# Compact pneumatic rotary table for cleanrooms

**Who and why**
- Builders of cleanroom assembly machines swing a small gripper or suction cup between two stations. Space is tight and compressed air is already there.

**Performance**
- Swing 190°; each end set from outside, down to 0°
- Torque 0.087 N·m at 0.5 MPa, 0.12 N·m at 0.7 MPa
- 0.2 to 0.7 s per 90°; 1 mJ absorbed at each end
- Table carries 41 N thrust either way, 31 N radial, 0.84 N·m tilting, without bearing play
- Table angle readable by eye

**Size and mass**
- Within 66 × 31 × 33 mm (length, width, height), under 95 g
- Clear way through the centre for a 3 mm tube or cable

**Must fit**
- Tooling: eight M3 on a 20 mm circle, 14 mm H8 recess, one 2 mm dowel, 27 mm h8 rim
- Machine: 27.5 mm bore round the fixed collar below the table
- Mounting: two screws 35 mm apart, M3 from above or M4 from below; four M3 on 32 × 17.2 mm on top; two M4 30 mm apart in one side, 4.4 mm above the base
- 2 mm dowels, 45 to 46 mm apart on top, 25 mm underneath
- M3 fittings, 8 mm across flats; air from one end or one side
- Round 4 mm solid-state cylinder switches

**Environment**
- Filtered dry air, 0.1 to 0.7 MPa; 0 to 60 °C
- Wear particles must not reach the room; the machine has a vacuum line

**Making**
- 1,500 a year. A premium product: precision and cleanliness come before cost.
- Maker: a pneumatics firm with machining, grinding, gear hobbing (no gear shaping), sheet work and assembly. Its suppliers cover casting, forging, extrusion, plastics, rubber, heat treatment, coating and standard parts.

---

## A small torque and a hard stop

The driving torque is modest. The blow at the end of the swing is not. On plain steel stop bolts the parts would give 12.5 µm elastically, and 1 mJ would make a peak of 2 × 0.001 J / 12.5 µm = 160 N on the stopping member. So each bolt is a 12 mm screw with an acetal tip, 2.4 mm across and 3 mm long. At 80 N and a modulus of 2,800 MPa the tip gives 80 × 3 / (4.52 × 2,800) = 19 µm, and the other parts 6 µm. With 25 µm in all, the peak is 2 × 0.001 J / 25 µm = 80 N. These gives are estimates, to be tested at 0.7 MPa: with the drive's 34.3 N not balanced by the speed controllers' back pressure, the blow would be about 120 N. At a 3.5 mm gear radius, 80 N is 0.28 N·m, still more than twice the driving torque at 0.7 MPa, so the stop sizes the teeth and the lower bearing. The hardest load on the main bearings is the 0.84 N·m of tilting.

## Why two pistons and one pinion

A coaxial piston on a helical spline is too tall. Of the 33 mm, table and bearings take 15.5 and leave 17.5. At 6 mm radius and 45°, 190° needs 3.32 × 6 = 20 mm of stroke alone.

A vane has the torque: 7 mm high between radii of 4 and 10, it gives 0.5 × 7 × (100 − 16) / 2 = 147 N·mm. But its pressure chamber surrounds the shaft right under the table, where a leak blows particles outward, and adjustable ends need a separate arm.

A single rack needs a stop bolt at both ends. Each must stand out by half the stroke, a washer and a nut: 5.8 + 2.5 mm. On a 50.5 mm body that makes 67 mm, over the limit.

Two opposed pistons win. Their driving forces form a couple on the pinion, and each stops one direction, so both bolts sit at the same end. The body length is a sum: piston 26.8, stroke 11.6, two covers of 5.7 and 0.35 clearance at each end, 50.5 mm in all.

## From air to torque

Each 6 mm bore has 28.3 mm². At 0.5 MPa two pistons push 28.3 N, which at 3.5 mm is 0.099 N·m. Seals, wear rings and teeth are estimated to take 3.4 N, leaving 24.9 × 3.5 = 87 N·mm. At 0.7 MPa the push is 39.6 N; with 5.3 N allowed for drag, 34.3 N remains: 120 N·mm.

The pinion has 14 teeth of module 0.5. A profile shift of 0.3 avoids undercut, which starts below 0.18. It also keeps the root at 6.05 mm diameter, above the journals at both ends, so a hob runs out freely.

Each piston has a lip seal at both ends with an acetal wear ring inboard of it. The toothed middle therefore carries no pressure and can be put under suction. The pistons are 303 stainless, hard drawn, because a magnetic piston would short the field of the 2 × 5 mm magnet that works the switches. At a stop, 85 N along the tooth normal, on 4.1 mm of face and a 1.2 mm flank radius at the pinion's pitch circle, gives about 785 MPa. First yield is estimated at 1,150. The pinion is hardened 42CrMo4.

## Bearings inside a 27.5 mm collar

A preloaded pair sits directly under the table. With 21 mm bearings, 3.25 mm of collar wall is left for a 3.2 mm screw counterbore, which is no wall at all. A 12 × 18 × 4 pair leaves 0.75 mm inside the counterbore and 0.8 outside.

The pair sits 2 mm deep in the body and itself centres the collar. The collar's foot stays 0.2 mm off the body, so its four screws clamp the outer rings. The table's hub stays 0.4 mm off the pinion's flange, so three screws clamp the inner rings.

A 6 × 10 × 3 bearing steadies the pinion's foot. At a stop it sees 85 × 9.8 / 14.9 = 56 N, against a static rating of 218 N. Its seat is 10.1 mm, and it is bonded where the finished shaft holds it, so it is not forced against the main pair.

The flange that carries the main bearings is wider than the teeth and would block the hob. It is therefore a separate C45 piece, pressed on with 0.02 mm interference.

## Air paths that must cross

Port A feeds the near bore's port end and the far bore's stop end; port B feeds the other two rooms. Drilled lengthwise, each path would be a 1 mm hole 39 mm long, and the two would have to cross. Instead, channels 1.5 × 0.9 mm are milled in the underside and led round the lower bearing. A moulded nitrile gasket and a 1.5 mm plate close them. The plate stands 0.2 mm proud of the body's rim and is the mounting face.

## Hoses, switches and suction

M3 ports lie in two end covers and in the far side; the unused side ports are plugged. A third side port draws on the gear room, so air moves inward past the table's neck, through a radial gap of 0.3 mm. The switches sit in 4.2 mm grooves along both sides and bring the only cables. The user's tube runs through a 3.5 mm bore.

## Making 1,500 a year

The body is a 6063 extrusion that brings the switch grooves with it, sawn and milled, with the cylinders reamed last. Collar and table are turned from 6061, and covers, flange and pistons are turned too. The plate is laser cut. Of the made pieces, only wear rings and gasket are moulded. Bearings, seals, O-rings, magnets, pin, bolts, nuts, washers, plugs and screws are bought, the stop bolts with their tips pressed in.

## Assembly and service

The pistons go in first, teeth inward. The pinion, with flange, pin and main bearings, is lowered between them; one tooth out shows as 26° at the pin. Collar and table follow from above, then lower bearing, gasket and plate from below, then covers, plugs and stop bolts.

The swing is set from outside, 8.2° per turn of a bolt. Changing a piston seal means lifting out table, collar and pinion first, because the piston's round lands cannot pass the teeth.

## Check against the brief

**Swing:** met, 190°; each bolt takes away up to 95°.

**Torque:** to be tested. The estimates land on 0.087 and 0.12 N·m with no margin.

**Speed:** to be tested. At 450°/s a piston moves 27 mm/s, and air in the 1 mm holes at no more than about 2 m/s. The user's speed controllers set the pace.

**1 mJ stop:** not met as drawn, and the weakest point. On plain steel bolts the pressure would be 1,110 MPa at the pinion's pitch circle, a margin of about 4%. Nearer the rack's crests, where face and flank radius shrink, a single pair of teeth would see about 1,200 and pass first yield. The acetal tips halve the blow to 80 N, so the pressure at the pitch circle is 1,110 / √2 = 785 MPa, or about 850 where a single pair bears nearest the crests, on 4.0 mm of face and a 1.06 mm flank radius. That is 26% below the estimated first yield. At the crests themselves two pairs share the blow, but on 3.2 mm of face and a 0.17 mm flank radius even half of it makes about 1,600 MPa, past first yield. So the racks' crests must be cut back or relieved, and flank fatigue worked out. Then, before release, both stops must be struck with 1 mJ, to test the tooth flanks, right up to the crests, and how well the end positions repeat, which the tips may worsen, as acetal creeps under steady air.

**Thrust, radial and tilting load:** to be tested. Tilting puts 0.84 N·m / 4 mm = 210 N on each ball row. Preload removes bearing play at rest; whether a light one still does under 41 N or full tilt must be worked out from the maker's figures. At a stop the free piston also closes the tooth play, but only up to about half the torque.

**Size:** met, 59.5 × 28 × 29.5 mm over the bolts at full swing, within 66 × 31 × 33.

**Mass:** met, about 84 g of the 95 (body group 47, collar and outer rings 12, table group 17, pistons 8). A steel body would break the limit.

**Centre way, tooling, collar, mounting, ports and switches:** met as drawn, but for one case below. The way is 3.5 mm; the table has eight M3 on 20 mm, a 14 mm H8 recess, a 2 mm dowel slot and a 27 mm h8 rim; the collar is 27.5 mm. Screws lie 35, 32 × 17.2 and 30 mm apart, dowels 45 to 46 and 25 mm, and the side ports 6 mm up, with room for 8 mm fittings. The price is a wall of 0.5 mm between the M4 mounting threads and each cylinder. A round 4 mm switch also stands about 0.1 mm out of its groove, so a unit bolted on by its side does not lie flat if that groove holds a switch. This stays open: the grooves must go 0.2 mm deeper, or the buyer be asked for a relief in the machine.

**Angle reading:** met, with marks every 5°.

**Supply range:** to be tested. At 0.1 MPa, 5.7 N of thrust faces an estimated 1.4 N of lip drag.

**Temperature:** to be tested, with nitrile seals.

**Particles:** to be tested. Suction reaches the table's gap only through the bearings' shields.

**Cost:** not costed.

design.py (build123d, millimetres) builds the pieces and their assembly, and ends with product, the parts list, where each made piece names the folder of its shop programs. Its other words: bodies: what moves as one, the first standing still; joins: how the copies of a body hold; joints: a tree, each at 0 in the pose drawn; flexible: thin and springy; stops: copies that meet at the end of a range; couples: gears, screws, belts and cables; order: each copy with the way it comes from, and how far; show: about six seconds of the product at work; stands: false if it is held, hung or bolted down; mounted: what a wall, door or bench holds; yearly: how many are made in a year; spec: the ratings, loads, sizes and flows of such a product; drives: what moves each axis; tools: tool points with their payload; tolerances: datums, sizes and fits that matter, by piece. Part 1 of 2:

FILE: design.py
"""Miniature cleanroom rotary table: two air pistons with racks swing one pinion through 190 degrees."""

import math

from build123d import *


# ---- Threads (diameter, pitch) and edges
M1_6, M3, M4, M8_FINE = (1.6, 0.35), (3, 0.5), (4, 0.7), (8, 0.5)
BREAK = 0.2  # chamfer at the mouths of holes and on small edges
LEAD_IN = 0.3  # chamfer where a fit begins
SLIP = 0.01  # comes off a journal, so that it slides into its bearing and no ball is pressed on
DRILL_POINT, SEAL_LEAD_ANGLE = 118, 30

# ---- Body: an extrusion along X; the passage plate under it stands on z = 0
BODY_L, BODY_W, BODY_H = 50.5, 28, 16
BODY_EDGE, END_EDGE = 0.4, 0.3
SKIRT_Z = 0.2  # the rim round the passage plate stays clear of what the unit is mounted on
SWITCH_D, SWITCH_MOUTH, SWITCH_Y, SWITCH_Z, SWITCH_LIP = 4.2, 3.5, 12.2, 10.8, 0.2  # grooves for 4 mm round cylinder switches
TOP_GROOVE_Y, TOP_GROOVE_W, TOP_GROOVE_DEPTH = 6, 2, 0.4
MOUNT_PITCH, MOUNT_BORE_D = 35, 6  # for ISO 4762 M3 screws from above
MOUNT_BORE_DEPTH, MOUNT_THREAD = 3.5, 7  # tapped M4 from below
TOP_HOLE_PITCH, TOP_HOLE_THREAD = (32, 17.2), 3  # M3
DOWEL_D, DOWEL_DEPTH, DOWEL_X, DOWEL_SLOT_L = 2, 2, 22.5, 3  # for ISO 2338 pins of 2 mm
DOWEL_SLOT_X = DOWEL_X + (DOWEL_SLOT_L - DOWEL_D) / 2
BASE_DOWEL_X, BASE_DOWEL_DEPTH = 12.5, 2.5  # a like hole and slot in the underside
SIDE_HOLE_PITCH, SIDE_HOLE_Z, SIDE_HOLE_THREAD = 30, 4.4, 4  # M4

# ---- Cylinders
BORE_D, BORE_Y, BORE_Z = 6, 5.5, 8.2
MOUTH_D, MOUTH_DEPTH = 6.5, 6  # each end is wider than the seals' lips, which pass its air holes untouched
SWING = 190
POSE = 80

# ---- Rack and pinion
MODULE, TEETH, SHIFT, PRESSURE_ANGLE, BACKLASH = 0.5, 14, 0.3, 20, 0.03
PITCH_R = MODULE * TEETH / 2
TIP_R, ROOT_R = PITCH_R + MODULE * (1 + SHIFT), PITCH_R - MODULE * (1.25 - SHIFT)
TRAVEL = math.radians(PITCH_R)  # mm of piston for one degree of table
STROKE = SWING * TRAVEL
RACK_LINE = BORE_Y - PITCH_R - SHIFT * MODULE  # from the piston's axis
RACK_GAPS, RACK_PITCH = 11, math.pi * MODULE

# ---- Pistons
PISTON_L, PISTON_D, CENTRE_D = 26.8, 5.7, 1.2
NOSE_D, NOSE_FLAT = 5, 2.1  # the end lands; a setting gauge turns the teeth to the pinion by their flats
WEAR_AT, WEAR_GROOVE_D, WEAR_GROOVE_W = 10.15, 4.35, 1.1  # grooves are placed from the piston's middle
WEAR_D, WEAR_W, WEAR_SPLIT = 5.94, 0.95, 1
SEAL_AT, SEAL_GROOVE_D, SEAL_GROOVE_W = 12, 3.5, 1.7
SEAL_W, SEAL_LIP = 1.5, 0.2  # the outer lip stands this far beyond the bore; the wear rings let the piston shift 0.14 at most
MAGNET_D, MAGNET_L, MAGNET_SEAT_D, MAGNET_X = 2, 5, 2.1, 1.7  # poles along the bore: one peak of 7 mT at a switch that needs 3
RACK_L = 2 * WEAR_AT - WEAR_GROOVE_W

# ---- End covers and stops
COVER_L, COVER_SEAT, COVER_THREAD = 5.7, 3.9, 2.4  # the thread bears 3 kN, against a stop's blow of 80 N
COVER_TAP = COVER_THREAD + 2.2 * M8_FINE[1]  # the tap's lead runs out beyond the cover's thread
COVER_NECK_D, COVER_COLLAR_D, COVER_COLLAR_L, COVER_NOSE_D = 7.3, 6.4, 0.2, 6.1
O_RING_D, O_RING_CORD, O_RING_GROOVE_D, O_RING_GROOVE_W = 4.8, 1, 4.9, 1.2  # squeezed by 19%
COVER_SEAL_AT = COVER_SEAT + COVER_COLLAR_L + O_RING_GROOVE_W / 2
SPANNER_PITCH, SPANNER_D, SPANNER_DEPTH = 5.4, 1, 1.5  # holes for a pin spanner
BOLT_L, BOLT_KEY, BOLT_SOCKET = 15, 1.5, 1.8  # over the tip; the screw itself has ISO 4026's length of 12
STOP_TIP_D, STOP_TIP_L = 2.4, 3  # acetal, passes the cover's thread; gives 19 of the 25 microns that hold the blow of 1 mJ to 80 N
WASHER_D, WASHER_T = 8, 1
NUT_AF, NUT_T, NUT_TURNS = 5.5, 1.5, (20, 40)

# ---- Air passages
PLATE_L, PLATE_W, PLATE_T, PLATE_R, PLATE_PLAY = 49, 26, 1.5, 1.8, 0.15
PLATE_HOLES = [(0, 8), *[(way * x, d) for x, d in ((BASE_DOWEL_X, 2.5), (MOUNT_PITCH / 2, 4.5)) for way in (-1, 1)]]  # x, diameter
PLATE_SCREW_PITCH, PLATE_SCREW_COUNT = (14.8, 21.5), (4, 2)
PLATE_SCREW_L, PLATE_SCREW_HEAD, PLATE_SCREW_HEAD_T, PLATE_SINK_D, PLATE_THREAD = 4, 3, 0.95, 3.8, 3.5
GASKET_T, GASKET_W, GASKET_DRAFT = 1.5, 3.6, 8  # moulded nitrile of 60 Shore A, thickness within 0.1; its back centres it in the pocket
GASKET_WEB, TROUGH_W, TROUGH_DRAFT, TROUGH_R = 0.8, 1.8, 20, 0.5  # a trough under each channel gives the squeezed rubber room
GASKET_POCKET_W, GASKET_POCKET_DEPTH = 3.8, 1.15  # squeezes its lips by 23%, and by 14% at the least; the air presses them to the pocket's walls
CHANNEL_W, CHANNEL_DEPTH = 1.5, 0.9  # in the floor of the gasket's pocket
RISER_D, RISER_X, RISER_Y = 1, 19.5, 4.8  # from the channels up into the cylinders' mouths
LANE_STEP, LANE_CROSS_X, LANE_JOG = 2.8, -8.3, (4, 8)
LANE_Y, LANE_END_X = RISER_Y + LANE_STEP, -RISER_X - LANE_STEP
PORT_Z, PORT_THREAD = 6, 3.8  # M3 x 0.5 in the far side: two air ports and the suction port, high enough for fittings of 8 across flats
PORT_WAY_D, PORT_WAY_DEPTH, SUCTION_WAY_D, SUCTION_WAY_DEPTH = 1, 7.2, 1.25, 7.8
PLUG_L, PLUG_SOCKET = 3, 1.2
# No drill of this size reaches along the body, so the crossed paths are channels in the underside
LANE_A = [(-RISER_X, -RISER_Y), (LANE_END_X, -RISER_Y), (LANE_END_X, LANE_Y), (LANE_JOG[0], LANE_Y), (LANE_JOG[1], RISER_Y), (RISER_X, RISER_Y)]
LANE_B = [(-RISER_X, RISER_Y), (LANE_CROSS_X, RISER_Y), (LANE_CROSS_X, -LANE_Y), (LANE_JOG[0], -LANE_Y), (LANE_JOG[1], -RISER_Y), (RISER_X, -RISER_Y)]
RISERS = [lane[end] for lane in (LANE_A, LANE_B) for end in (0, -1)]
RISER_TOP = BORE_Z - BORE_D / 2 + 0.5

# ---- Bearings (bore, outside, width) and their seats
MAIN_BEARING, MAIN_Z = (12, 18, 4), 14  # a pair of 6701, the largest that leaves the housing screws a wall; it sits in the body and centres the housing
LOWER_BEARING, LOWER_Z = (6, 10, 3), 1.6  # MR106: static rating 218 N, against 56 N from a stop's blow; the pinion's foot floats in it
LOWER_SEAT_D = 10.1  # it is bonded where the finished shaft holds it, so that it is not forced against the main pair
MAIN_TOP = MAIN_Z + 2 * MAIN_BEARING[2]
INNER_SHOULDER_D, OUTER_SHOULDER_D = 13.6, 16.4
RING_PLAY = 0.03  # drawn between a bearing's two halves
FLANGE_ROOM_Z, GEAR_ROOM_D = 12.9, 8.8
GEAR_ROOM_Z = LOWER_Z + LOWER_BEARING[2]

# ---- Bearing housing
HOUSING_D, HOUSING_H, HOUSING_EDGE = 27.5, 8.1, 0.3
HOUSING_GAP = 0.2  # its foot stays off the body, so that the screws clamp even the narrowest outer rings
HOUSING_Z = BODY_H + HOUSING_GAP
INDEX_ANGLES = (-90, 0)
SCREW_L, SCREW_HEAD, SCREW_KEY, SCREW_HOLE_D, SCREW_BORE_D = 8, 3, 1.5, 1.8, 3.2  # ISO 4762 M1.6
HOUSING_SCREW_R, HOUSING_SCREW_ANGLES = 11.35, (45, 135, 230, 310)  # it fits only with its index line in front
HOUSING_SCREW_Z, HOUSING_THREAD = 21.2, 3.6

# ---- Table
TABLE_D, TABLE_T, TABLE_TOP, TABLE_EDGE = 27, 4.8, 29.5, 0.5
RECESS_D, RECESS_EDGE = 14, 0.5
RECESS_DEPTH, HOLLOW_D = 3, 3.5
LOAD_CIRCLE, LOAD_HOLES, LOAD_START = 20, 8, 4  # M3 threads for the load
TABLE_DOWEL_ANGLE, TABLE_DOWEL_L = LOAD_START + 112.5, 2.6
SCALE_ZERO, SCALE_SPAN, SCALE_OVERRUN, SCALE_STEP, SCALE_LONG_STEP = -90, 180, 20, 5, 45
TICK_L, LONG_TICK_L, MARK_DEPTH, MARK_ANGLE = 1.9, 2.9, 0.2, 60
TABLE_TURN = POSE - SCALE_SPAN / 2
LABYRINTH_GAP, SHOULDER_H, HUB_Z = 0.3, 0.4, 19.5
TABLE_SCREW_R, TABLE_SCREW_ANGLES, TABLE_SCREW_Z = 4.2, (60, 180, 300), 24.4
PIN_D, PIN_L, PIN_R = 2, 4, 4.2  # ISO 2338 m6
PIN_SEAT, PIN_DRILL_D, PIN_DRILL_DEPTH = 2, 1.85, 2.5
PIN_SLOT_W, PIN_SLOT_L, PIN_SLOT_DEPTH = 2.03, 2.3, 2.1

# ---- Pinion and its flange
# The shop has no gear shaper, and a hob must run out: the flange is a piece of its own, pressed on
PINION_FOOT_Z, GEAR_Z, GEAR_LEAD, FLANGE_Z = 1.7, 5, 0.8, 13.3
SHANK_D, SHANK_PRESS, SHANK_KNURL_L = 5, 0.02, 2
FLANGE_TOP = HUB_Z - 0.4  # short of the table's hub, so that the screws clamp even the narrowest inner rings
PINION_TOP = FLANGE_TOP - 0.1
FLANGE_THREAD = 3.5


def around(radius, angle):
    return radius * math.cos(math.radians(angle)), radius * math.sin(math.radians(angle))


def core(thread):
    """The tap drill's diameter."""
    return thread[0] - thread[1]


def drill_depth(thread, depth):
    """How deep the tap drill's full diameter goes under a thread of that depth."""
    return depth + 1.6 * thread[1]


def point(diameter):
    """Length of a drill's point."""
    return diameter / 2 / math.tan(math.radians(DRILL_POINT / 2))


def lead_length(width):
    """Length of a seal's lead-in of that width."""
    return width / math.tan(math.radians(SEAL_LEAD_ANGLE))


def turned(*profile):
    """A solid of revolution about Z from (diameter, z) corners."""
    with BuildPart() as solid:
        with BuildSketch(Plane.XZ):
            Polygon(*[(d / 2, z) for d, z in profile], align=None)
        revolve(axis=Axis.Z)
    return solid.part


def drilled(diameter, depth):
    """The room of a blind drilled hole, from z = 0 down."""
    return turned((0, 0), (diameter, 0), (diameter, -depth), (0, -depth - point(diameter)))


def tapped(thread, depth):
    """The room of a blind tapped hole with its chamfer, from z = 0 down."""
    d, bottom = thread[0], -drill_depth(thread, depth)
    return turned((0, 0), (d + 2 * BREAK, 0), (d, -BREAK), (d, -depth), (core(thread), -depth),
                  (core(thread), bottom), (0, bottom - point(core(thread))))


def slotted(length, depth):
    """The room of a dowel's slot along X with its chamfer, from z = 0 down."""
    with BuildPart() as slot:
        with BuildSketch():
            SlotOverall(length, DOWEL_D)
        extrude(amount=-depth)
        with BuildSketch():
            SlotOverall(length + 2 * BREAK, DOWEL_D + 2 * BREAK)
        extrude(amount=-BREAK, taper=45)
    return slot.part


def mark(radius, length):
    """The vee of an engraved line on a round face, on +X, from z = 0 up."""
    half = 2 * MARK_DEPTH * math.tan(math.radians(MARK_ANGLE / 2))
    with BuildPart() as vee:
        with BuildSketch():
            Polygon((radius - MARK_DEPTH, 0), (radius + MARK_DEPTH, -half), (radius + MARK_DEPTH, half), align=None)
        extrude(amount=length)
    return vee.part


def lanes(width):
    """Both air lanes as strips of that width."""
    with BuildSketch() as strips:
        for corners in (LANE_A, LANE_B):
            with BuildLine(mode=Mode.PRIVATE) as path:
                FilletPolyline(*corners, radius=LANE_STEP)
            SlotArc(path.wire(), width)
    return strips.sketch


def body_section(stock=0):
    """The extrusion's section in (y, z), with that much stock on its top and bottom."""
    with BuildSketch() as section:
        with Locations((0, (SKIRT_Z + BODY_H) / 2)):
            Rectangle(BODY_W, BODY_H - SKIRT_Z + 2 * stock)
        chamfer(section.vertices(), BODY_EDGE + stock)
        with Locations((0, SWITCH_Z)):
            with GridLocations(2 * SWITCH_Y, 0, 2, 1):
                Circle(SWITCH_D / 2, mode=Mode.SUBTRACT)
            with GridLocations(BODY_W, 0, 2, 1):
                Rectangle(BODY_W - 2 * SWITCH_Y, SWITCH_MOUTH, mode=Mode.SUBTRACT)
        lips = [v for v in section.vertices() if abs(v.X) > BODY_W / 2 - 0.01 and abs(v.Y - SWITCH_Z) < SWITCH_D / 2]
        fillet(lips, SWITCH_LIP)
        with Locations((TOP_GROOVE_Y, BODY_H + stock)):
            Trapezoid(TOP_GROOVE_W + 2 * stock, TOP_GROOVE_DEPTH + stock, 45, rotation=180,
                      align=(Align.CENTER, Align.MIN), mode=Mode.SUBTRACT)
    return section.sketch


HOUSING_SCREWS = [around(HOUSING_SCREW_R, a) for a in HOUSING_SCREW_ANGLES]
TABLE_SCREWS = [around(TABLE_SCREW_R, a) for a in TABLE_SCREW_ANGLES]


def make_body():
    top, underside = Plane.XY.offset(BODY_H), Plane(origin=(0, 0, PLATE_T), x_dir=(1, 0, 0), z_dir=(0, 0, -1))
    near, far = Plane.XZ.offset(BODY_W / 2), Plane((0, BODY_W / 2, 0), x_dir=(-1, 0, 0), z_dir=(0, 1, 0))
    ends = [Plane((way * BODY_L / 2, 0, BORE_Z), x_dir=(0, 1, 0), z_dir=(way, 0, 0)) for way in (1, -1)]
    bore_start, main_seat = MOUTH_DEPTH + lead_length((MOUTH_D - BORE_D) / 2), MAIN_BEARING[1]
    with BuildPart() as blank:
        with Locations((0, 0, SKIRT_Z)):
            Box(BODY_L, BODY_W, BODY_H - SKIRT_Z, align=(Align.CENTER, Align.CENTER, Align.MIN))
        chamfer(blank.edges().filter_by(Axis.X, reverse=True), END_EDGE)
    with BuildPart() as body:
        extrude(Plane.YZ * body_section(), amount=BODY_L / 2, both=True)
        add(blank.part, mode=Mode.INTERSECT)

        # Cylinders, with a threaded seat for a cover and a mouth for its O-ring at each end
        with Locations(*ends), GridLocations(2 * BORE_Y, 0, 2, 1):
            add(turned((0, 0), (M8_FINE[0] + 2 * BREAK, 0), (M8_FINE[0], -BREAK), (M8_FINE[0], -COVER_TAP),
                       (core(M8_FINE), -COVER_TAP), (core(M8_FINE), -COVER_SEAT), (MOUTH_D + 2 * BREAK, -COVER_SEAT),
                       (MOUTH_D, -COVER_SEAT - lead_length(BREAK)), (MOUTH_D, -MOUTH_DEPTH),
                       (BORE_D, -bore_start), (0, -bore_start)), mode=Mode.SUBTRACT)
        with Locations(ends[0]), GridLocations(2 * BORE_Y, 0, 2, 1):
            Hole(BORE_D / 2)

        # Main bearing seat, rooms for flange and gear, lower bearing seat
        add(turned((0, BODY_H), (main_seat + 2 * LEAD_IN, BODY_H), (main_seat, BODY_H - LEAD_IN), (main_seat, MAIN_Z),
                   (OUTER_SHOULDER_D, MAIN_Z), (OUTER_SHOULDER_D, FLANGE_ROOM_Z), (GEAR_ROOM_D, FLANGE_ROOM_Z),
                   (GEAR_ROOM_D, GEAR_ROOM_Z), (LOWER_SEAT_D, GEAR_ROOM_Z), (LOWER_SEAT_D, PLATE_T + BREAK),
                   (LOWER_SEAT_D + 2 * BREAK, PLATE_T), (0, PLATE_T)), mode=Mode.SUBTRACT)

        # Top: mounting holes, dowel hole and slot, housing screws
        with Locations(top):
            with GridLocations(MOUNT_PITCH, 0, 2, 1):
                CounterBoreHole(core(M4) / 2, MOUNT_BORE_D / 2, MOUNT_BORE_DEPTH)
                CounterSinkHole(MOUNT_BORE_D / 2, MOUNT_BORE_D / 2 + LEAD_IN, MOUNT_BORE_DEPTH, 90)
            with GridLocations(*TOP_HOLE_PITCH, 2, 2):
                add(tapped(M3, TOP_HOLE_THREAD), mode=Mode.SUBTRACT)
            with Locations(*HOUSING_SCREWS):
                add(tapped(M1_6, HOUSING_THREAD), mode=Mode.SUBTRACT)
            with Locations((-DOWEL_X, 0)):
                CounterSinkHole(DOWEL_D / 2, DOWEL_D / 2 + BREAK, DOWEL_DEPTH, 90)
            with Locations((DOWEL_SLOT_X, 0)):
                add(slotted(DOWEL_SLOT_L, DOWEL_DEPTH), mode=Mode.SUBTRACT)

        # Underside: recess for the plate, pocket for the gasket, air channels, risers, threads, dowel hole and slot
        with BuildSketch():
            RectangleRounded(PLATE_L + 2 * PLATE_PLAY, PLATE_W + 2 * PLATE_PLAY, PLATE_R + PLATE_PLAY)
        extrude(amount=PLATE_T, mode=Mode.SUBTRACT)
        extrude(lanes(GASKET_POCKET_W), amount=PLATE_T + GASKET_POCKET_DEPTH, dir=(0, 0, 1), mode=Mode.SUBTRACT)
        extrude(lanes(CHANNEL_W), amount=PLATE_T + GASKET_POCKET_DEPTH + CHANNEL_DEPTH, dir=(0, 0, 1), mode=Mode.SUBTRACT)
        with Locations(underside):
            with Locations(*RISERS):
                add(drilled(RISER_D, RISER_TOP - PLATE_T), mode=Mode.SUBTRACT)
            with GridLocations(*PLATE_SCREW_PITCH, *PLATE_SCREW_COUNT):
                add(tapped(M1_6, PLATE_THREAD), mode=Mode.SUBTRACT)
            with GridLocations(MOUNT_PITCH, 0, 2, 1):
                CounterSinkHole(M4[0] / 2, M4[0] / 2 + BREAK, MOUNT_THREAD, 90)
            with Locations((-BASE_DOWEL_X, 0)):
                CounterSinkHole(DOWEL_D / 2, DOWEL_D / 2 + BREAK, BASE_DOWEL_DEPTH, 90)
            with Locations((BASE_DOWEL_X, 0)):
                add(slotted(DOWEL_SLOT_L, BASE_DOWEL_DEPTH), mode=Mode.SUBTRACT)

        # Near side: mounting threads. Far side: an air port into each mouth of the far cylinder, and the suction port between them
        with Locations(near), Locations((0, SIDE_HOLE_Z)), GridLocations(SIDE_HOLE_PITCH, 0, 2, 1):
            add(tapped(M4, SIDE_HOLE_THREAD), mode=Mode.SUBTRACT)
        with Locations(far), Locations((0, PORT_Z)):
            with GridLocations(RISER_X, 0, 3, 1):
                add(tapped(M3, PORT_THREAD), mode=Mode.SUBTRACT)
            with GridLocations(2 * RISER_X, 0, 2, 1):
                add(drilled(PORT_WAY_D, PORT_WAY_DEPTH), mode=Mode.SUBTRACT)
            add(drilled(SUCTION_WAY_D, SUCTION_WAY_DEPTH), mode=Mode.SUBTRACT)
    return body.part


def make_bearing_housing():
    """Its foot lies on z = 0. Its lip clamps the outer rings on their seat in the body, and closes round the table's neck."""
    seat, lip = MAIN_BEARING[1], MAIN_TOP - HOUSING_Z
    with BuildPart() as housing:
        add(turned((seat + 2 * LEAD_IN, 0), (HOUSING_D - BREAK, 0), (HOUSING_D, BREAK / 2), (HOUSING_D, HOUSING_H - HOUSING_EDGE),
                   (HOUSING_D - 2 * HOUSING_EDGE, HOUSING_H), (OUTER_SHOULDER_D + 2 * BREAK, HOUSING_H),
                   (OUTER_SHOULDER_D, HOUSING_H - BREAK), (OUTER_SHOULDER_D, lip), (seat, lip), (seat, LEAD_IN)))
        with Locations((0, 0, HOUSING_H)), Locations(*HOUSING_SCREWS):
            CounterBoreHole(SCREW_HOLE_D / 2, SCREW_BORE_D / 2, HOUSING_Z + HOUSING_H - HOUSING_SCREW_Z)
        with Locations(*[Rot(0, 0, angle) for angle in INDEX_ANGLES]):
            add(mark(HOUSING_D / 2, HOUSING_H), mode=Mode.SUBTRACT)
    return housing.part


def make_table():
    """Its face lies on z = 0."""
    hub, neck = MAIN_BEARING[0] - SLIP, OUTER_SHOULDER_D - 2 * LABYRINTH_GAP
    end, shoulder = HUB_Z - TABLE_TOP, MAIN_TOP - TABLE_TOP
    with BuildPart() as table:
        add(turned((HOLLOW_D, end), (hub - 2 * LEAD_IN, end), (hub, end + LEAD_IN), (hub, shoulder),
                   (INNER_SHOULDER_D, shoulder), (INNER_SHOULDER_D, shoulder + SHOULDER_H), (neck, shoulder + SHOULDER_H),
                   (neck, -TABLE_T), (TABLE_D - 2 * BREAK, -TABLE_T), (TABLE_D, BREAK - TABLE_T), (TABLE_D, -TABLE_EDGE),
                   (TABLE_D - 2 * TABLE_EDGE, 0), (RECESS_D + 2 * RECESS_EDGE, 0), (RECESS_D, -RECESS_EDGE),
                   (RECESS_D, -RECESS_DEPTH), (HOLLOW_D, -RECESS_DEPTH)))

        # Threads and dowel slot for the load
        with PolarLocations(LOAD_CIRCLE / 2, LOAD_HOLES, LOAD_START):
            CounterSinkHole(M3[0] / 2, M3[0] / 2 + BREAK, counter_sink_angle=90)
        with PolarLocations(LOAD_CIRCLE / 2, 1, TABLE_DOWEL_ANGLE):
            add(slotted(TABLE_DOWEL_L, DOWEL_DEPTH), mode=Mode.SUBTRACT)

        # Screws and key pin of the pinion's flange
        with Locations(*TABLE_SCREWS):
            CounterBoreHole(SCREW_HOLE_D / 2, SCREW_BORE_D / 2, TABLE_TOP - TABLE_SCREW_Z)
        with BuildSketch(Plane.XY.offset(end)):
            with Locations((PIN_R, 0)):
                SlotOverall(PIN_SLOT_L, PIN_SLOT_W)
        extrude(amount=PIN_SLOT_DEPTH, mode=Mode.SUBTRACT)

        # Scale
        for reading in range(-SCALE_OVERRUN, SCALE_SPAN + SCALE_OVERRUN + 1, SCALE_STEP):
            with Locations(Location((0, 0, -TABLE_T), SCALE_ZERO + reading)):
                add(mark(TABLE_D / 2, TICK_L if reading % SCALE_LONG_STEP else LONG_TICK_L), mode=Mode.SUBTRACT)
    return table.part


def pinion_section():
    """Involute teeth, the first on +X."""
    pressure = math.radians(PRESSURE_ANGLE)
    base = PITCH_R * math.cos(pressure)
    thickness = RACK_PITCH / 2 + 2 * SHIFT * MODULE * math.tan(pressure) - BACKLASH

    def half_angle(radius):
        roll = math.acos(base / radius)
        return math.degrees(thickness / 2 / PITCH_R + math.tan(pressure) - pressure - math.tan(roll) + roll)

    radii = [base + (TIP_R - base) * (k / 5) ** 1.5 for k in range(6)]
    step, foot, tip = 360 / TEETH, half_angle(base), half_angle(TIP_R)
    with BuildSketch() as section:
        with BuildLine():
            for middle in (k * step for k in range(TEETH)):
                for side in (-1, 1):
                    Line(around(ROOT_R, middle + side * foot), around(base, middle + side * foot))
                    Spline(*[around(r, middle + side * half_angle(r)) for r in radii])
                CenterArc((0, 0), TIP_R, middle - tip, 2 * tip)
                CenterArc((0, 0), ROOT_R, middle + foot, step - 2 * foot)
        make_face()
    return section.sketch


def make_pinion():
    """Drawn at its height above the base. The teeth are tapered below, to find their way into the racks."""
    foot, shank, gear = LOWER_BEARING[0] - SLIP, SHANK_D + SHANK_PRESS, 2 * TIP_R + 2 * BREAK
    with BuildPart() as pinion:
        with BuildSketch(Plane.XY.offset(GEAR_Z)):
            add(pinion_section())
        extrude(amount=FLANGE_Z - GEAR_Z)
        add(turned((0, GEAR_Z), (2 * (TIP_R - GEAR_LEAD), GEAR_Z), (gear, GEAR_Z + GEAR_LEAD + BREAK), (gear, FLANGE_Z), (0, FLANGE_Z)),
            mode=Mode.INTERSECT)
        add(turned((0, PINION_FOOT_Z), (foot - 2 * LEAD_IN, PINION_FOOT_Z), (foot, PINION_FOOT_Z + LEAD_IN), (foot, GEAR_Z), (0, GEAR_Z)))
        add(turned((0, FLANGE_Z), (shank, FLANGE_Z), (shank, PINION_TOP - lead_length(BREAK)), (shank - 2 * BREAK, PINION_TOP), (0, PINION_TOP)))
        with Locations((0, 0, PINION_TOP)):
            Hole(HOLLOW_D / 2, PINION_TOP)
    return pinion.part


def make_pinion_flange():
    """Drawn at its height above the base. It seats on the ends of the teeth, and both main bearings stack on it."""
    head = MAIN_BEARING[0] - SLIP
    with BuildPart() as flange:
        add(turned((SHANK_D + 2 * LEAD_IN, FLANGE_Z), (INNER_SHOULDER_D, FLANGE_Z), (INNER_SHOULDER_D, MAIN_Z), (head, MAIN_Z),
                   (head, FLANGE_TOP - LEAD_IN), (head - 2 * LEAD_IN, FLANGE_TOP), (SHANK_D, FLANGE_TOP), (SHANK_D, FLANGE_Z + LEAD_IN)))
        with Locations((0, 0, FLANGE_TOP)):
            with Locations(*TABLE_SCREWS):
                add(tapped(M1_6, FLANGE_THREAD), mode=Mode.SUBTRACT)
            with Locations((PIN_R, 0)):
                CounterSinkHole(PIN_D / 2, PIN_D / 2 + BREAK / 2, PIN_SEAT, 90)
                Hole(PIN_DRILL_D / 2, PIN_DRILL_DEPTH)
    return flange.part


def make_rack_piston():
    """Along Z, alike at both ends; the teeth and the end flats face +X and the magnet's seat -X."""
    end, crest, root = PISTON_L / 2, RACK_LINE + MODULE, RACK_LINE - 1.25 * MODULE
    nose = SEAL_AT + SEAL_GROOVE_W / 2
    half = []
    for at, d, width, beyond in ((WEAR_AT, WEAR_GROOVE_D, WEAR_GROOVE_W, PISTON_D), (SEAL_AT, SEAL_GROOVE_D, SEAL_GROOVE_W, NOSE_D)):
        half += [(PISTON_D, at - width / 2), (d, at - width / 2), (d, at + width / 2), (beyond, at + width / 2)]
    half += [(NOSE_D, end - BREAK), (NOSE_D - 2 * BREAK, end), (CENTRE_D, end), (0, end - CENTRE_D / 2)]
    gap = lambda x: RACK_PITCH / 4 + BACKLASH / 2 + (x - RACK_LINE) * math.tan(math.radians(PRESSURE_ANGLE))
    with BuildPart() as piston:
        add(turned(*[(d, -z) for d, z in reversed(half)], *half))

        # Rack and end flats
        with BuildSketch(Plane.XZ):
            with Locations((crest, 0)):
                Rectangle(PISTON_D, RACK_L, align=(Align.MIN, Align.CENTER))
            with GridLocations(0, RACK_PITCH, 1, RACK_GAPS):
                Polygon((root, -gap(root)), (crest, -gap(crest)), (crest, gap(crest)), (root, gap(root)), align=None)
            with Locations((NOSE_FLAT, 0)), GridLocations(0, PISTON_L, 1, 2):
                Rectangle(PISTON_D, 2 * (end - nose), align=(Align.MIN, Align.CENTER))
        extrude(amount=PISTON_D, both=True, mode=Mode.SUBTRACT)

        # Round-bottomed slot for the magnet
        with BuildSketch(Plane.YZ.offset(-MAGNET_X)) as seat:
            SlotCenterToCenter(MAGNET_L, MAGNET_SEAT_D, rotation=90)
        extrude(amount=-PISTON_D, mode=Mode.SUBTRACT)
        with BuildSketch(Plane.YZ.offset(-MAGNET_X)):
            add(seat.sketch_local)
            split(bisect_by=Plane.YZ)
        revolve(axis=Axis((-MAGNET_X, 0, 0), (0, 0, 1)), mode=Mode.SUBTRACT)
    return piston.part


def make_wear_ring():
    """Split on +X, so that it springs over the piston's land."""
    with BuildPart() as ring:
        with BuildSketch():
            Circle(WEAR_D / 2)
            Circle(WEAR_GROOVE_D / 2, mode=Mode.SUBTRACT)
            Rectangle(WEAR_D, WEAR_SPLIT, align=(Align.MIN, Align.CENTER), mode=Mode.SUBTRACT)
        extrude(amount=WEAR_W / 2, both=True)
    return ring.part


def make_end_cover():
    """Its outer face lies on z = 0. The M3 thread takes a stop bolt or an air fitting."""
    d, start = M8_FINE[0], (M8_FINE[0] - COVER_NECK_D) / 2
    outer, inner = O_RING_GROOVE_W / 2 - COVER_SEAL_AT, -O_RING_GROOVE_W / 2 - COVER_SEAL_AT
    with BuildPart() as cover:
        add(turned((0, 0), (d - 2 * LEAD_IN, 0), (d, -LEAD_IN), (d, start - COVER_THREAD), (COVER_NECK_D, -COVER_THREAD),
                   (COVER_NECK_D, -COVER_SEAT), (COVER_COLLAR_D, -COVER_SEAT), (COVER_COLLAR_D, outer),
                   (O_RING_GROOVE_D, outer), (O_RING_GROOVE_D, inner), (COVER_NOSE_D, inner),
                   (COVER_NOSE_D, BREAK - COVER_L), (COVER_NOSE_D - 2 * BREAK, -COVER_L), (0, -COVER_L)))
        CounterSinkHole(M3[0] / 2, M3[0] / 2 + BREAK / 2, counter_sink_angle=90)
        with GridLocations(SPANNER_PITCH, 0, 2, 1):
            add(drilled(SPANNER_D, SPANNER_DEPTH), mode=Mode.SUBTRACT)
    return cover.part


def make_passage_plate():
    """The countersunk face lies on z = PLATE_T. It is the unit's mounting face: the body lies solid on the other one."""
    with BuildPart() as plate:
        with BuildSketch():
            RectangleRounded(PLATE_L, PLATE_W, PLATE_R)
            for x, d in PLATE_HOLES:  # under the hollow shaft, the dowels and the mounting screws
                with Locations((x, 0)):
                    Circle(d / 2, mode=Mode.SUBTRACT)
        extrude(amount=PLATE_T)
        with Locations((0, 0, PLATE_T)), GridLocations(*PLATE_SCREW_PITCH, *PLATE_SCREW_COUNT):
            CounterSinkHole(SCREW_HOLE_D / 2, PLATE_SINK_D / 2, counter_sink_angle=90)
    return plate.part


def make_passage_gasket():
    """A strip that closes both air channels: its flat back lies on the plate, and a lip rings each channel. Drawn at its free thickness."""
    with BuildPart() as gasket:
        extrude(lanes(GASKET_W), amount=GASKET_T, dir=(0, 0, 1), taper=GASKET_DRAFT)
        extrude(Plane.XY.offset(GASKET_WEB) * lanes(TROUGH_W), amount=GASKET_T - GASKET_WEB, taper=-TROUGH_DRAFT, mode=Mode.SUBTRACT)
        fillet(gasket.edges().filter_by(Plane.XY).group_by(Axis.Z)[1], TROUGH_R)
    return gasket.part


# ---- Bought parts
def ball_track(bore, outside, width, play=0):
    with BuildPart() as track:
        with Locations((0, 0, width / 2)):
            Torus((bore + outside) / 4, (outside - bore) / 7 + play)
    return track.part


def make_inner_ring(bore, outside, width):
    rim, edge = bore + 0.3 * (outside - bore), (outside - bore) / 30
    with BuildPart() as ring:
        add(turned((bore, edge), (bore + 2 * edge, 0), (rim, 0), (rim, width), (bore + 2 * edge, width), (bore, width - edge)))
        add(ball_track(bore, outside, width, RING_PLAY), mode=Mode.SUBTRACT)
    return ring.part


def make_outer_ring(bore, outside, width):
    # Ring, balls and shields as one solid
    inside, rim, edge = bore + 0.3 * (outside - bore) + 2 * RING_PLAY, outside - 0.3 * (outside - bore), (outside - bore) / 30
    with BuildPart() as ring:
        add(turned((inside, edge), (rim, edge), (rim, 0), (outside - 2 * edge, 0), (outside, edge), (outside, width - edge),
                   (outside - 2 * edge, width), (rim, width), (rim, width - edge), (inside, width - edge)))
        add(ball_track(bore, outside, width))
    return ring.part


def make_o_ring():
    """Stretched into its groove; it presses on groove and bore alike."""
    with BuildPart() as ring:
        Torus((O_RING_GROOVE_D + MOUTH_D) / 4, O_RING_CORD / 2)
    return ring.part


def make_piston_seal():
    """A U-cup, open toward +Z. Its lips are drawn free, pressing into bore and groove; its heel clears both."""
    inside, outside, back, front = SEAL_GROOVE_D, BORE_D, -SEAL_W / 2, SEAL_W / 2
    middle, lip, root, floor = (inside + outside) / 2, front - SEAL_LIP, back + 0.3 * SEAL_W, back + 0.4 * SEAL_W
    return turned((inside + 0.1, back), (outside - 0.2, back), (outside - 0.2, root), (outside + 2 * SEAL_LIP, lip), (outside, front),
                  (outside - 0.4, front), (middle + 0.3, floor), (middle - 0.3, floor), (inside + 0.4, front),
                  (inside, front), (inside - SEAL_LIP, lip), (inside + 0.1, root))


def make_magnet():
    with BuildPart() as magnet:
        Cylinder(MAGNET_D / 2, MAGNET_L, align=(Align.CENTER, Align.CENTER, Align.MIN))
        chamfer(magnet.edges().filter_by(GeomType.CIRCLE), BREAK / 2)
    return magnet.part


def make_parallel_pin():
    with BuildPart() as pin:
        Cylinder(PIN_D / 2, PIN_L, align=(Align.CENTER, Align.CENTER, Align.MIN))
        chamfer(pin.edges().filter_by(GeomType.CIRCLE), BREAK)
    return pin.part


def make_cap_screw():
    d = M1_6[0]
    with BuildPart() as screw:
        add(turned((0, -SCREW_L), (d - 2 * BREAK, -SCREW_L), (d, BREAK - SCREW_L), (d, 0), (SCREW_HEAD, 0),
                   (SCREW_HEAD, d - BREAK / 2), (SCREW_HEAD - BREAK, d), (0, d)))
        with BuildSketch(Plane.XY.offset(d)):
            RegularPolygon(SCREW_KEY / 2, 6, major_radius=False)
        extrude(amount=-0.55 * d, mode=Mode.SUBTRACT)
    return screw.part


def make_plate_screw():
    d, cone = M1_6[0], (PLATE_SCREW_HEAD - M1_6[0]) / 2
    with BuildPart() as screw:
        add(turned((0, -PLATE_SCREW_L), (d - 2 * BREAK, -PLATE_SCREW_L), (d, BREAK - PLATE_SCREW_L), (d, -PLATE_SCREW_HEAD_T),
                   (PLATE_SCREW_HEAD, cone - PLATE_SCREW_HEAD_T), (PLATE_SCREW_HEAD, 0), (0, 0)))
        with BuildSketch():
            Rectangle(d, d / 4)
            Rectangle(d / 4, d)
        extrude(amount=-cone, mode=Mode.SUBTRACT)
    return screw.part


def make_set_screw(length, socket):
    d = M3[0]
    with BuildPart() as screw:
        Cylinder(d / 2, length, align=(Align.CENTER, Align.CENTER, Align.MAX))
        chamfer(screw.edges().filter_by(GeomType.CIRCLE), LEAD_IN)
        with BuildSketch():
            RegularPolygon(BOLT_KEY / 2, 6, major_radius=False)
        extrude(amount=-socket, mode=Mode.SUBTRACT)
    return screw.part


def make_stop_bolt():
    # A steel set screw and the acetal tip pressed into its point, as one solid
    d, point_z = M3[0], STOP_TIP_L - BOLT_L
    with BuildPart() as bolt:
        add(turned((0, 0), (d - 2 * LEAD_IN, 0), (d, -LEAD_IN), (d, point_z + LEAD_IN), (STOP_TIP_D, point_z),
                   (STOP_TIP_D, -BOLT_L), (0, -BOLT_L)))
        with BuildSketch():
            RegularPolygon(BOLT_KEY / 2, 6, major_radius=False)
        extrude(amount=-BOLT_SOCKET, mode=Mode.SUBTRACT)
    return bolt.part


def make_seal_washer():
    # A steel ring and its bonded nitrile lip, which closes into the bolt's thread and on the cover, as one solid
    with BuildPart() as washer:
        Cylinder(WASHER_D / 2, WASHER_T, align=(Align.CENTER, Align.CENTER, Align.MIN))
        fillet(washer.edges().filter_by(GeomType.CIRCLE), LEAD_IN)
        Hole(M3[0] / 2)
    return washer.part


def make_lock_nut():
    corners = NUT_AF / math.cos(math.radians(30))
    with BuildPart() as nut:
        with BuildSketch():
            RegularPolygon(NUT_AF / 2, 6, major_radius=False)
            Circle(M3[0] / 2, mode=Mode.SUBTRACT)
        extrude(amount=NUT_T)
        add(turned((0, 0), (NUT_AF - BREAK, 0), (corners + BREAK, LEAD_IN + 0.05), (corners + BREAK, NUT_T - LEAD_IN - 0.05),
                   (NUT_AF - BREAK, NUT_T), (0, NUT_T)), mode=Mode.INTERSECT)
    return nut.part


# ---- Places
SIDES = (-1, 1)  # the near bore, the far bore
BOLT_END = PISTON_L / 2 + STROKE / 2 + BOLT_L


def in_bore(x, side, way=1):
    """On a bore's axis, with Z along way * X."""
    return Plane((x, side * BORE_Y, BORE_Z), x_dir=(0, -side, 0), z_dir=(way, 0, 0)).location


def on_piston(side):
    return in_bore(-side * POSE * TRAVEL, side)


def on_table(z, radius=0, angle=0):
    return Location((*around(radius, angle + TABLE_TURN), z), TABLE_TURN)

if __name__ == "__main__":
    piston, wear_ring, o_ring, magnet = make_rack_piston(), make_wear_ring(), make_o_ring(), make_magnet()
    seal, cover, cap_screw, plate_screw = make_piston_seal(), make_end_cover(), make_cap_screw(), make_plate_screw()
    main_inner, main_outer = make_inner_ring(*MAIN_BEARING), make_outer_ring(*MAIN_BEARING)
    bolt, plug, washer, nut = make_stop_bolt(), make_set_screw(PLUG_L, PLUG_SOCKET), make_seal_washer(), make_lock_nut()
    main_levels = (MAIN_Z, MAIN_Z + MAIN_BEARING[2])
    plate_screw_z = (PLATE_SINK_D - M1_6[0]) / 2 - PLATE_SCREW_HEAD_T

    assembly = Compound(children=[
        Location((0, 0, 0)) * make_body(),  # Body-1
        Location((0, 0, HOUSING_Z)) * make_bearing_housing(),  # Bearing housing-1
        on_table(TABLE_TOP) * make_table(),  # Table-1
        on_table(0) * make_pinion(),  # Pinion-1
        on_table(0) * make_pinion_flange(),  # Pinion flange-1
        on_table(FLANGE_TOP - PIN_SEAT, PIN_R) * make_parallel_pin(),  # Parallel pin-1
        *[on_table(TABLE_SCREW_Z, TABLE_SCREW_R, a) * cap_screw for a in TABLE_SCREW_ANGLES],  # Table screw
        *[Location((x, y, HOUSING_SCREW_Z)) * cap_screw for x, y in HOUSING_SCREWS],  # Housing screw
        *[Location((0, 0, z)) * main_outer for z in main_levels],  # Main bearing outer ring
        *[Location((0, 0, z)) * main_inner for z in main_levels],  # Main bearing inner ring
        Location((0, 0, LOWER_Z)) * make_outer_ring(*LOWER_BEARING),  # Lower bearing outer ring-1
        Location((0, 0, LOWER_Z)) * make_inner_ring(*LOWER_BEARING),  # Lower bearing inner ring-1
        *[on_piston(side) * piston for side in SIDES],  # Rack piston
        *[on_piston(side) * Pos(0, 0, way * WEAR_AT) * wear_ring for side in SIDES for way in (-1, 1)],  # Wear ring
        *[on_piston(side) * Rot(flip, 0, 0) * Pos(0, 0, SEAL_AT) * seal for side in SIDES for flip in (180, 0)],  # Piston seal
        *[on_piston(side) * Pos(-MAGNET_X, 0, -MAGNET_L / 2) * magnet for side in SIDES],  # Magnet
        *[in_bore(BODY_L / 2, side) * cover for side in SIDES],  # Stop-end cover
        *[in_bore(-BODY_L / 2, side, -1) * cover for side in SIDES],  # Port-end cover
        *[in_bore(way * (BODY_L / 2 - COVER_SEAL_AT), side) * o_ring for way in (1, -1) for side in SIDES],  # Cover O-ring
        *[in_bore(BOLT_END, side) * bolt for side in SIDES],  # Stop bolt
        *[in_bore(BODY_L / 2, side) * washer for side in SIDES],  # Seal washer
        *[in_bore(BODY_L / 2 + WASHER_T, side) * Rot(0, 0, turn) * nut for side, turn in zip(SIDES, NUT_TURNS)],  # Lock nut
        Location((0, 0, PLATE_T)) * make_passage_gasket(),  # Passage gasket-1
        Location((0, 0, PLATE_T), (180, 0, 0)) * make_passage_plate(),  # Passage plate-1
        *[at * Location((0, 0, plate_screw_z), (180, 0, 0)) * plate_screw for at in GridLocations(*PLATE_SCREW_PITCH, *PLATE_SCREW_COUNT)],  # Plate screw
        *[Location((x, BODY_W / 2, PORT_Z), (-90, 0, 0)) * plug for x in (-RISER_X, RISER_X)],  # Port plug
    ])


def copies(name, *numbers):
    return [f"{name}-{n}" for n in numbers]


def piston_parts(n):
    return [f"Rack piston-{n}", f"Magnet-{n}", *copies("Wear ring", 2 * n - 1, 2 * n), *copies("Piston seal", 2 * n - 1, 2 * n)]


def piston_steps(n, side):
    """Rings and seals go on from the piston's nearer end."""
    return [{"put": [f"Rack piston-{n}"]},
            {"put": [f"Magnet-{n}"], "from": [0, side, 0], "travel": 5},
            *[{"put": [f"{ring}-{2 * n - k}"], "from": [way, 0, 0], "travel": 6}
              for ring in ("Wear ring", "Piston seal") for k, way in ((1, -1), (0, 1))]]


def cover_steps(cover, ring, way):
    return [{"group": cover, "steps": [{"put": [cover]}, {"put": [ring], "from": [-way, 0, 0], "travel": 4}]},
            {"put": [f"@{cover}"], "from": [way, 0, 0], "travel": 10}]


def setting(name, n, side):
    """With its nut run back, a bolt screws in far enough to take away its half of the swing; the nut locks it against the seal washer."""
    stop, nut = f"{name} stop", f"{name} nut"
    bolt_in, nut_off = (360 * length / M3[1] for length in (STROKE / 2, BOLT_END - BODY_L / 2 - WASHER_T))
    screw = {"type": "screw", "at": [BODY_L / 2, side * BORE_Y, BORE_Z], "pitch": M3[1], "holds_by": [f"Lock nut-{n}", f"Seal washer-{n}"]}
    return [{"name": stop, "on": "base", "moves": stop, "axis": [-1, 0, 0], "range": [0, bolt_in], "after": {"near piston": MID_SWING, nut: bolt_in}, **screw},
            {"name": nut, "on": stop, "moves": nut, "axis": [1, 0, 0], "range": [0, nut_off], "comes_out": True, **screw}]


UP, DOWN = [0, 0, 1], [0, 0, -1]
HUB_SKIN = [0, (MAIN_BEARING[0] - SLIP) / 2, HUB_Z + 1.5 - TABLE_TOP]
HEAD_SKIN, SHANK_SKIN = [0, (MAIN_BEARING[0] - SLIP) / 2, MAIN_Z + 2], [0, (SHANK_D + SHANK_PRESS) / 2, PINION_TOP - 1.5]
RING_FACE_R = (OUTER_SHOULDER_D + MAIN_BEARING[1]) / 4
ANTICLOCKWISE, MID_SWING, CLOCKWISE = (way * STROKE / 2 - POSE * TRAVEL for way in (1, 0, -1))  # places of the near piston
MAIN_NAME = "ball bearing 6701ZZ 12x18x4 P4, matched back to back with light preload"
LOWER_NAME = "ball bearing MR106ZZ 6x10x3, clearance MC5"
SEAL_NAME = f"low-friction pneumatic U-cup lip seal {BORE_D} x {SEAL_GROOVE_D} x {SEAL_W}, NBR 70 Shore A, greased"

# Supply: filtered dry air of 0.1 to 0.7 MPa from an outside five-port valve; there is no wiring in the unit.
# Port A (near end port, or the side port by the stops) feeds the near bore's port end and the far bore's stop end: anticlockwise.
# Port B (far end port, or the other side port) feeds the other two rooms: clockwise. The suction port draws on the gear room.
# Seals, wear rings and teeth run in a thin film of cleanroom grease. Four lips drag 1.4 N, against 5.7 N of thrust at 0.1 MPa.
# At 0.5 MPa lips (2 N), wear rings (1 N) and teeth (0.4 N) leave 24.9 of 28.3 N: x 3.5 mm = 0.087 N m. One turn of a stop bolt is 8.2 degrees.
product = {
    "name": "Miniature cleanroom pneumatic rotary table",
    "yearly": 1500,
    "pieces": {
        "Body": {"folder": "body", "material": "aluminium 6063-T6", "finish": "anodised aluminium",
                 "threads": [{"male": False, "d": M8_FINE[0], "pitch": M8_FINE[1], "from": [way * BODY_L / 2, side * BORE_Y, BORE_Z],
                              "to": [way * (BODY_L / 2 - COVER_THREAD), side * BORE_Y, BORE_Z]} for way in (1, -1) for side in SIDES]},
        "Bearing housing": {"folder": "bearing_housing", "material": "aluminium 6061-T6", "finish": "anodised aluminium"},
        "Table": {"folder": "table", "material": "aluminium 6061-T6", "finish": "anodised aluminium"},
        "Pinion": {"folder": "pinion", "material": "alloy steel 42CrMo4", "finish": "blackened steel"},
        "Pinion flange": {"folder": "pinion_flange", "material": "steel C45", "finish": "blackened steel"},
        "Rack piston": {"folder": "rack_piston", "material": "stainless steel 303", "finish": "stainless steel"},
        "Wear ring": {"folder": "wear_ring", "material": "acetal (POM)", "finish": "white plastic", "flexible": True},
        **{name: {"folder": "end_cover", "material": "aluminium 6061-T6", "finish": finish,
                  "threads": [{"male": True, "d": M8_FINE[0], "pitch": M8_FINE[1], "from": [0, 0, 0], "to": [0, 0, -COVER_THREAD]},
                              {"male": False, "d": M3[0], "pitch": M3[1], "from": [0, 0, 0], "to": [0, 0, -COVER_L]}]}
           for name, finish in (("Stop-end cover", "black anodised aluminium"), ("Port-end cover", "anodised aluminium"))},
        "Passage plate": {"folder": "passage_plate", "material": "aluminium 5052-H32", "finish": "anodised aluminium"},
        "Passage gasket": {"folder": "passage_gasket", "material": "rubber NBR", "finish": "black rubber"},
        "Main bearing outer ring": {"bought": MAIN_NAME, "material": "bearing steel 100Cr6", "finish": "steel", "grams": 2.1},
        "Main bearing inner ring": {"bought": MAIN_NAME, "material": "bearing steel 100Cr6", "finish": "steel", "grams": 1},
        "Lower bearing outer ring": {"bought": LOWER_NAME, "material": "bearing steel 100Cr6", "finish": "steel", "grams": 0.45},
        "Lower bearing inner ring": {"bought": LOWER_NAME, "material": "bearing steel 100Cr6", "finish": "steel", "grams": 0.2},
        "Piston seal": {"bought": SEAL_NAME, "material": "rubber NBR", "finish": "black rubber"},
        "Cover O-ring": {"bought": f"ORING {O_RING_D}x{O_RING_CORD}", "material": "rubber NBR", "finish": "black rubber"},
        "Magnet": {"bought": f"MAGNET {MAGNET_D}x{MAGNET_L}"},  # neodymium N42, magnetised along its axis
        "Stop bolt": {"bought": f"flat-point hexagon socket set screw M3 x {BOLT_L - STOP_TIP_L}, class 45H, yellow zinc, with acetal tip {STOP_TIP_D} x {STOP_TIP_L} pressed into its point", "material": "alloy steel 42CrMo4", "finish": "brass",
                      "threads": [{"male": True, "d": M3[0], "pitch": M3[1], "from": [0, 0, 0], "to": [0, 0, STOP_TIP_L - BOLT_L]}]},
        "Parallel pin": {"bought": f"ISO2338 {PIN_D}x{PIN_L}"},
        "Table screw": {"bought": f"ISO4762 M1.6x{SCREW_L}", "finish": "stainless steel"},
        "Housing screw": {"bought": f"ISO4762 M1.6x{SCREW_L}", "finish": "stainless steel"},
        "Plate screw": {"bought": f"countersunk cross-recess screw ISO 7046 M1.6 x {PLATE_SCREW_L}", "material": "stainless steel 304", "finish": "stainless steel",
                        "threads": [{"male": True, "d": M1_6[0], "pitch": M1_6[1], "from": [0, 0, -PLATE_SCREW_HEAD_T], "to": [0, 0, -PLATE_SCREW_L]}]},
        "Lock nut": {"bought": "ISO4035 M3", "finish": "zinc steel"},
        "Seal washer": {"bought": f"bonded seal washer M3, {WASHER_D} x {WASHER_T}, nitrile on steel", "material": "mild steel S235", "finish": "blackened steel"},
        "Port plug": {"bought": f"ISO4026 M3x{PLUG_L}", "finish": "stainless steel"},  # set in thread sealant
    },
    "bodies": {
        "base": ["Body-1"],
        "table": ["Table-1", "Pinion-1", "Pinion flange-1", "Parallel pin-1", *copies("Table screw", 1, 2, 3),
                  *copies("Main bearing inner ring", 1, 2), "Lower bearing inner ring-1"],
        "near piston": piston_parts(1),
        "far piston": piston_parts(2),
        "near stop": ["Stop bolt-1"],
        "far stop": ["Stop bolt-2"],
        "near nut": ["Lock nut-1"],
        "far nut": ["Lock nut-2"],
    },
    "joins": [
        ["Lower bearing outer ring-1", "Body-1", "glue"],  # retaining compound; its shoulder and the passage plate shut it in
        ["Pinion flange-1", "Pinion-1", "press"],
        ["Parallel pin-1", "Pinion flange-1", "press"],  # m6 in a reamed hole; two blind seats shut it in
        ["Magnet-1", "Rack piston-1", "glue"],
        ["Magnet-2", "Rack piston-2", "glue"],
    ],
    "joints": [
        {"name": "table", "type": "hinge", "on": "base", "moves": "table", "at": [0, 0, MAIN_TOP - MAIN_BEARING[2]], "axis": UP,
         "range": [-SWING / 2 - POSE, SWING / 2 - POSE]},
        *[{"name": name, "type": "slide", "on": "base", "moves": name, "at": [0, side * BORE_Y, BORE_Z], "axis": [1, 0, 0],
           "range": [side * POSE * TRAVEL - STROKE / 2, side * POSE * TRAVEL + STROKE / 2]}
          for name, side in zip(("near piston", "far piston"), SIDES)],
        *setting("near", 1, -1),
        *setting("far", 2, 1),
    ],
    "couples": [
        {"follows": "table", "drive": "near piston", "ratio": 1 / TRAVEL, "between": ["Pinion-1", "Rack piston-1"]},
        {"follows": "far piston", "drive": "table", "ratio": -TRAVEL, "between": ["Rack piston-2", "Pinion-1"]},
    ],
    "stops": [
        {"joint": "near piston", "at": ANTICLOCKWISE, "between": ["Rack piston-1", "Stop bolt-1"]},
        {"joint": "near piston", "at": CLOCKWISE, "between": ["Rack piston-2", "Stop bolt-2"]},
    ],
    "drives": [{"joint": "near piston", "by": ["Body-1", "Rack piston-1"], "rated": 24.9, "peak": 34.3, "speed": 27, "brake": False}],
    # The payload is the bearings' rated thrust of 41 N. What is swung has its own rating, 1 mJ at a stop, which the user's speed
    # controllers keep: 8e-6 kg m2 at 0.2 s a quarter turn, 1e-4 kg m2 (0.3 kg on a 50 mm disc) at 0.7 s
    "tools": [{"on": "Table-1", "at": [0, 0, TABLE_TOP], "payload_kg": 4.2}],
    "order": [
        {"put": ["Body-1"]},
        # A film sleeve, fed through the bore from its other end, covers each piston's leading seal past the window and is drawn off ahead
        {"group": "near piston", "steps": piston_steps(1, -1)},
        {"put": ["@near piston"], "from": [1, 0, 0], "travel": 50},
        {"group": "far piston", "steps": piston_steps(2, 1)},
        {"put": ["@far piston"], "from": [-1, 0, 0], "travel": 50},
        # The flange is pressed on with its pin hole over a tooth, the one that enters the near rack's middle gap at mid swing
        {"group": "pinion", "steps": [
            {"put": ["Pinion-1"]},
            {"put": ["Pinion flange-1"], "from": UP, "travel": 10},
            {"put": ["Parallel pin-1"], "from": UP, "travel": 8},
            *[{"put": [f"Main bearing outer ring-{n}", f"Main bearing inner ring-{n}"], "from": UP, "travel": 12} for n in (1, 2)]]},
        # Gauges on the cover seats hold both pistons at depth and square, by their end flats; the pin shows a tooth out as 26 degrees
        {"put": ["@pinion"], "from": UP, "travel": 20},
        {"put": ["Bearing housing-1"], "from": UP, "travel": 15},
        {"put": copies("Housing screw", 1, 2, 3, 4), "from": UP, "travel": 15},
        {"put": ["Table-1"], "from": UP, "travel": 15},
        {"put": copies("Table screw", 1, 2, 3), "from": UP, "travel": 18},
        {"put": ["Lower bearing outer ring-1", "Lower bearing inner ring-1"], "from": DOWN, "travel": 10},
        {"put": ["Passage gasket-1"], "from": DOWN, "travel": 8},
        {"put": ["Passage plate-1"], "from": DOWN, "travel": 8},
        {"put": copies("Plate screw", *range(1, 9)), "from": DOWN, "travel": 8},
        *cover_steps("Port-end cover-1", "Cover O-ring-3", -1),
        *cover_steps("Port-end cover-2", "Cover O-ring-4", -1),
        {"put": copies("Port plug", 1, 2), "from": [0, 1, 0], "travel": 8},
        *cover_steps("Stop-end cover-1", "Cover O-ring-1", 1),
        *cover_steps("Stop-end cover-2", "Cover O-ring-2", 1),
        {"put": copies("Stop bolt", 1, 2), "from": [1, 0, 0], "travel": 12},
        {"put": copies("Seal washer", 1, 2), "from": [1, 0, 0], "travel": 12},
        {"put": copies("Lock nut", 1, 2), "from": [1, 0, 0], "travel": 12},
    ],
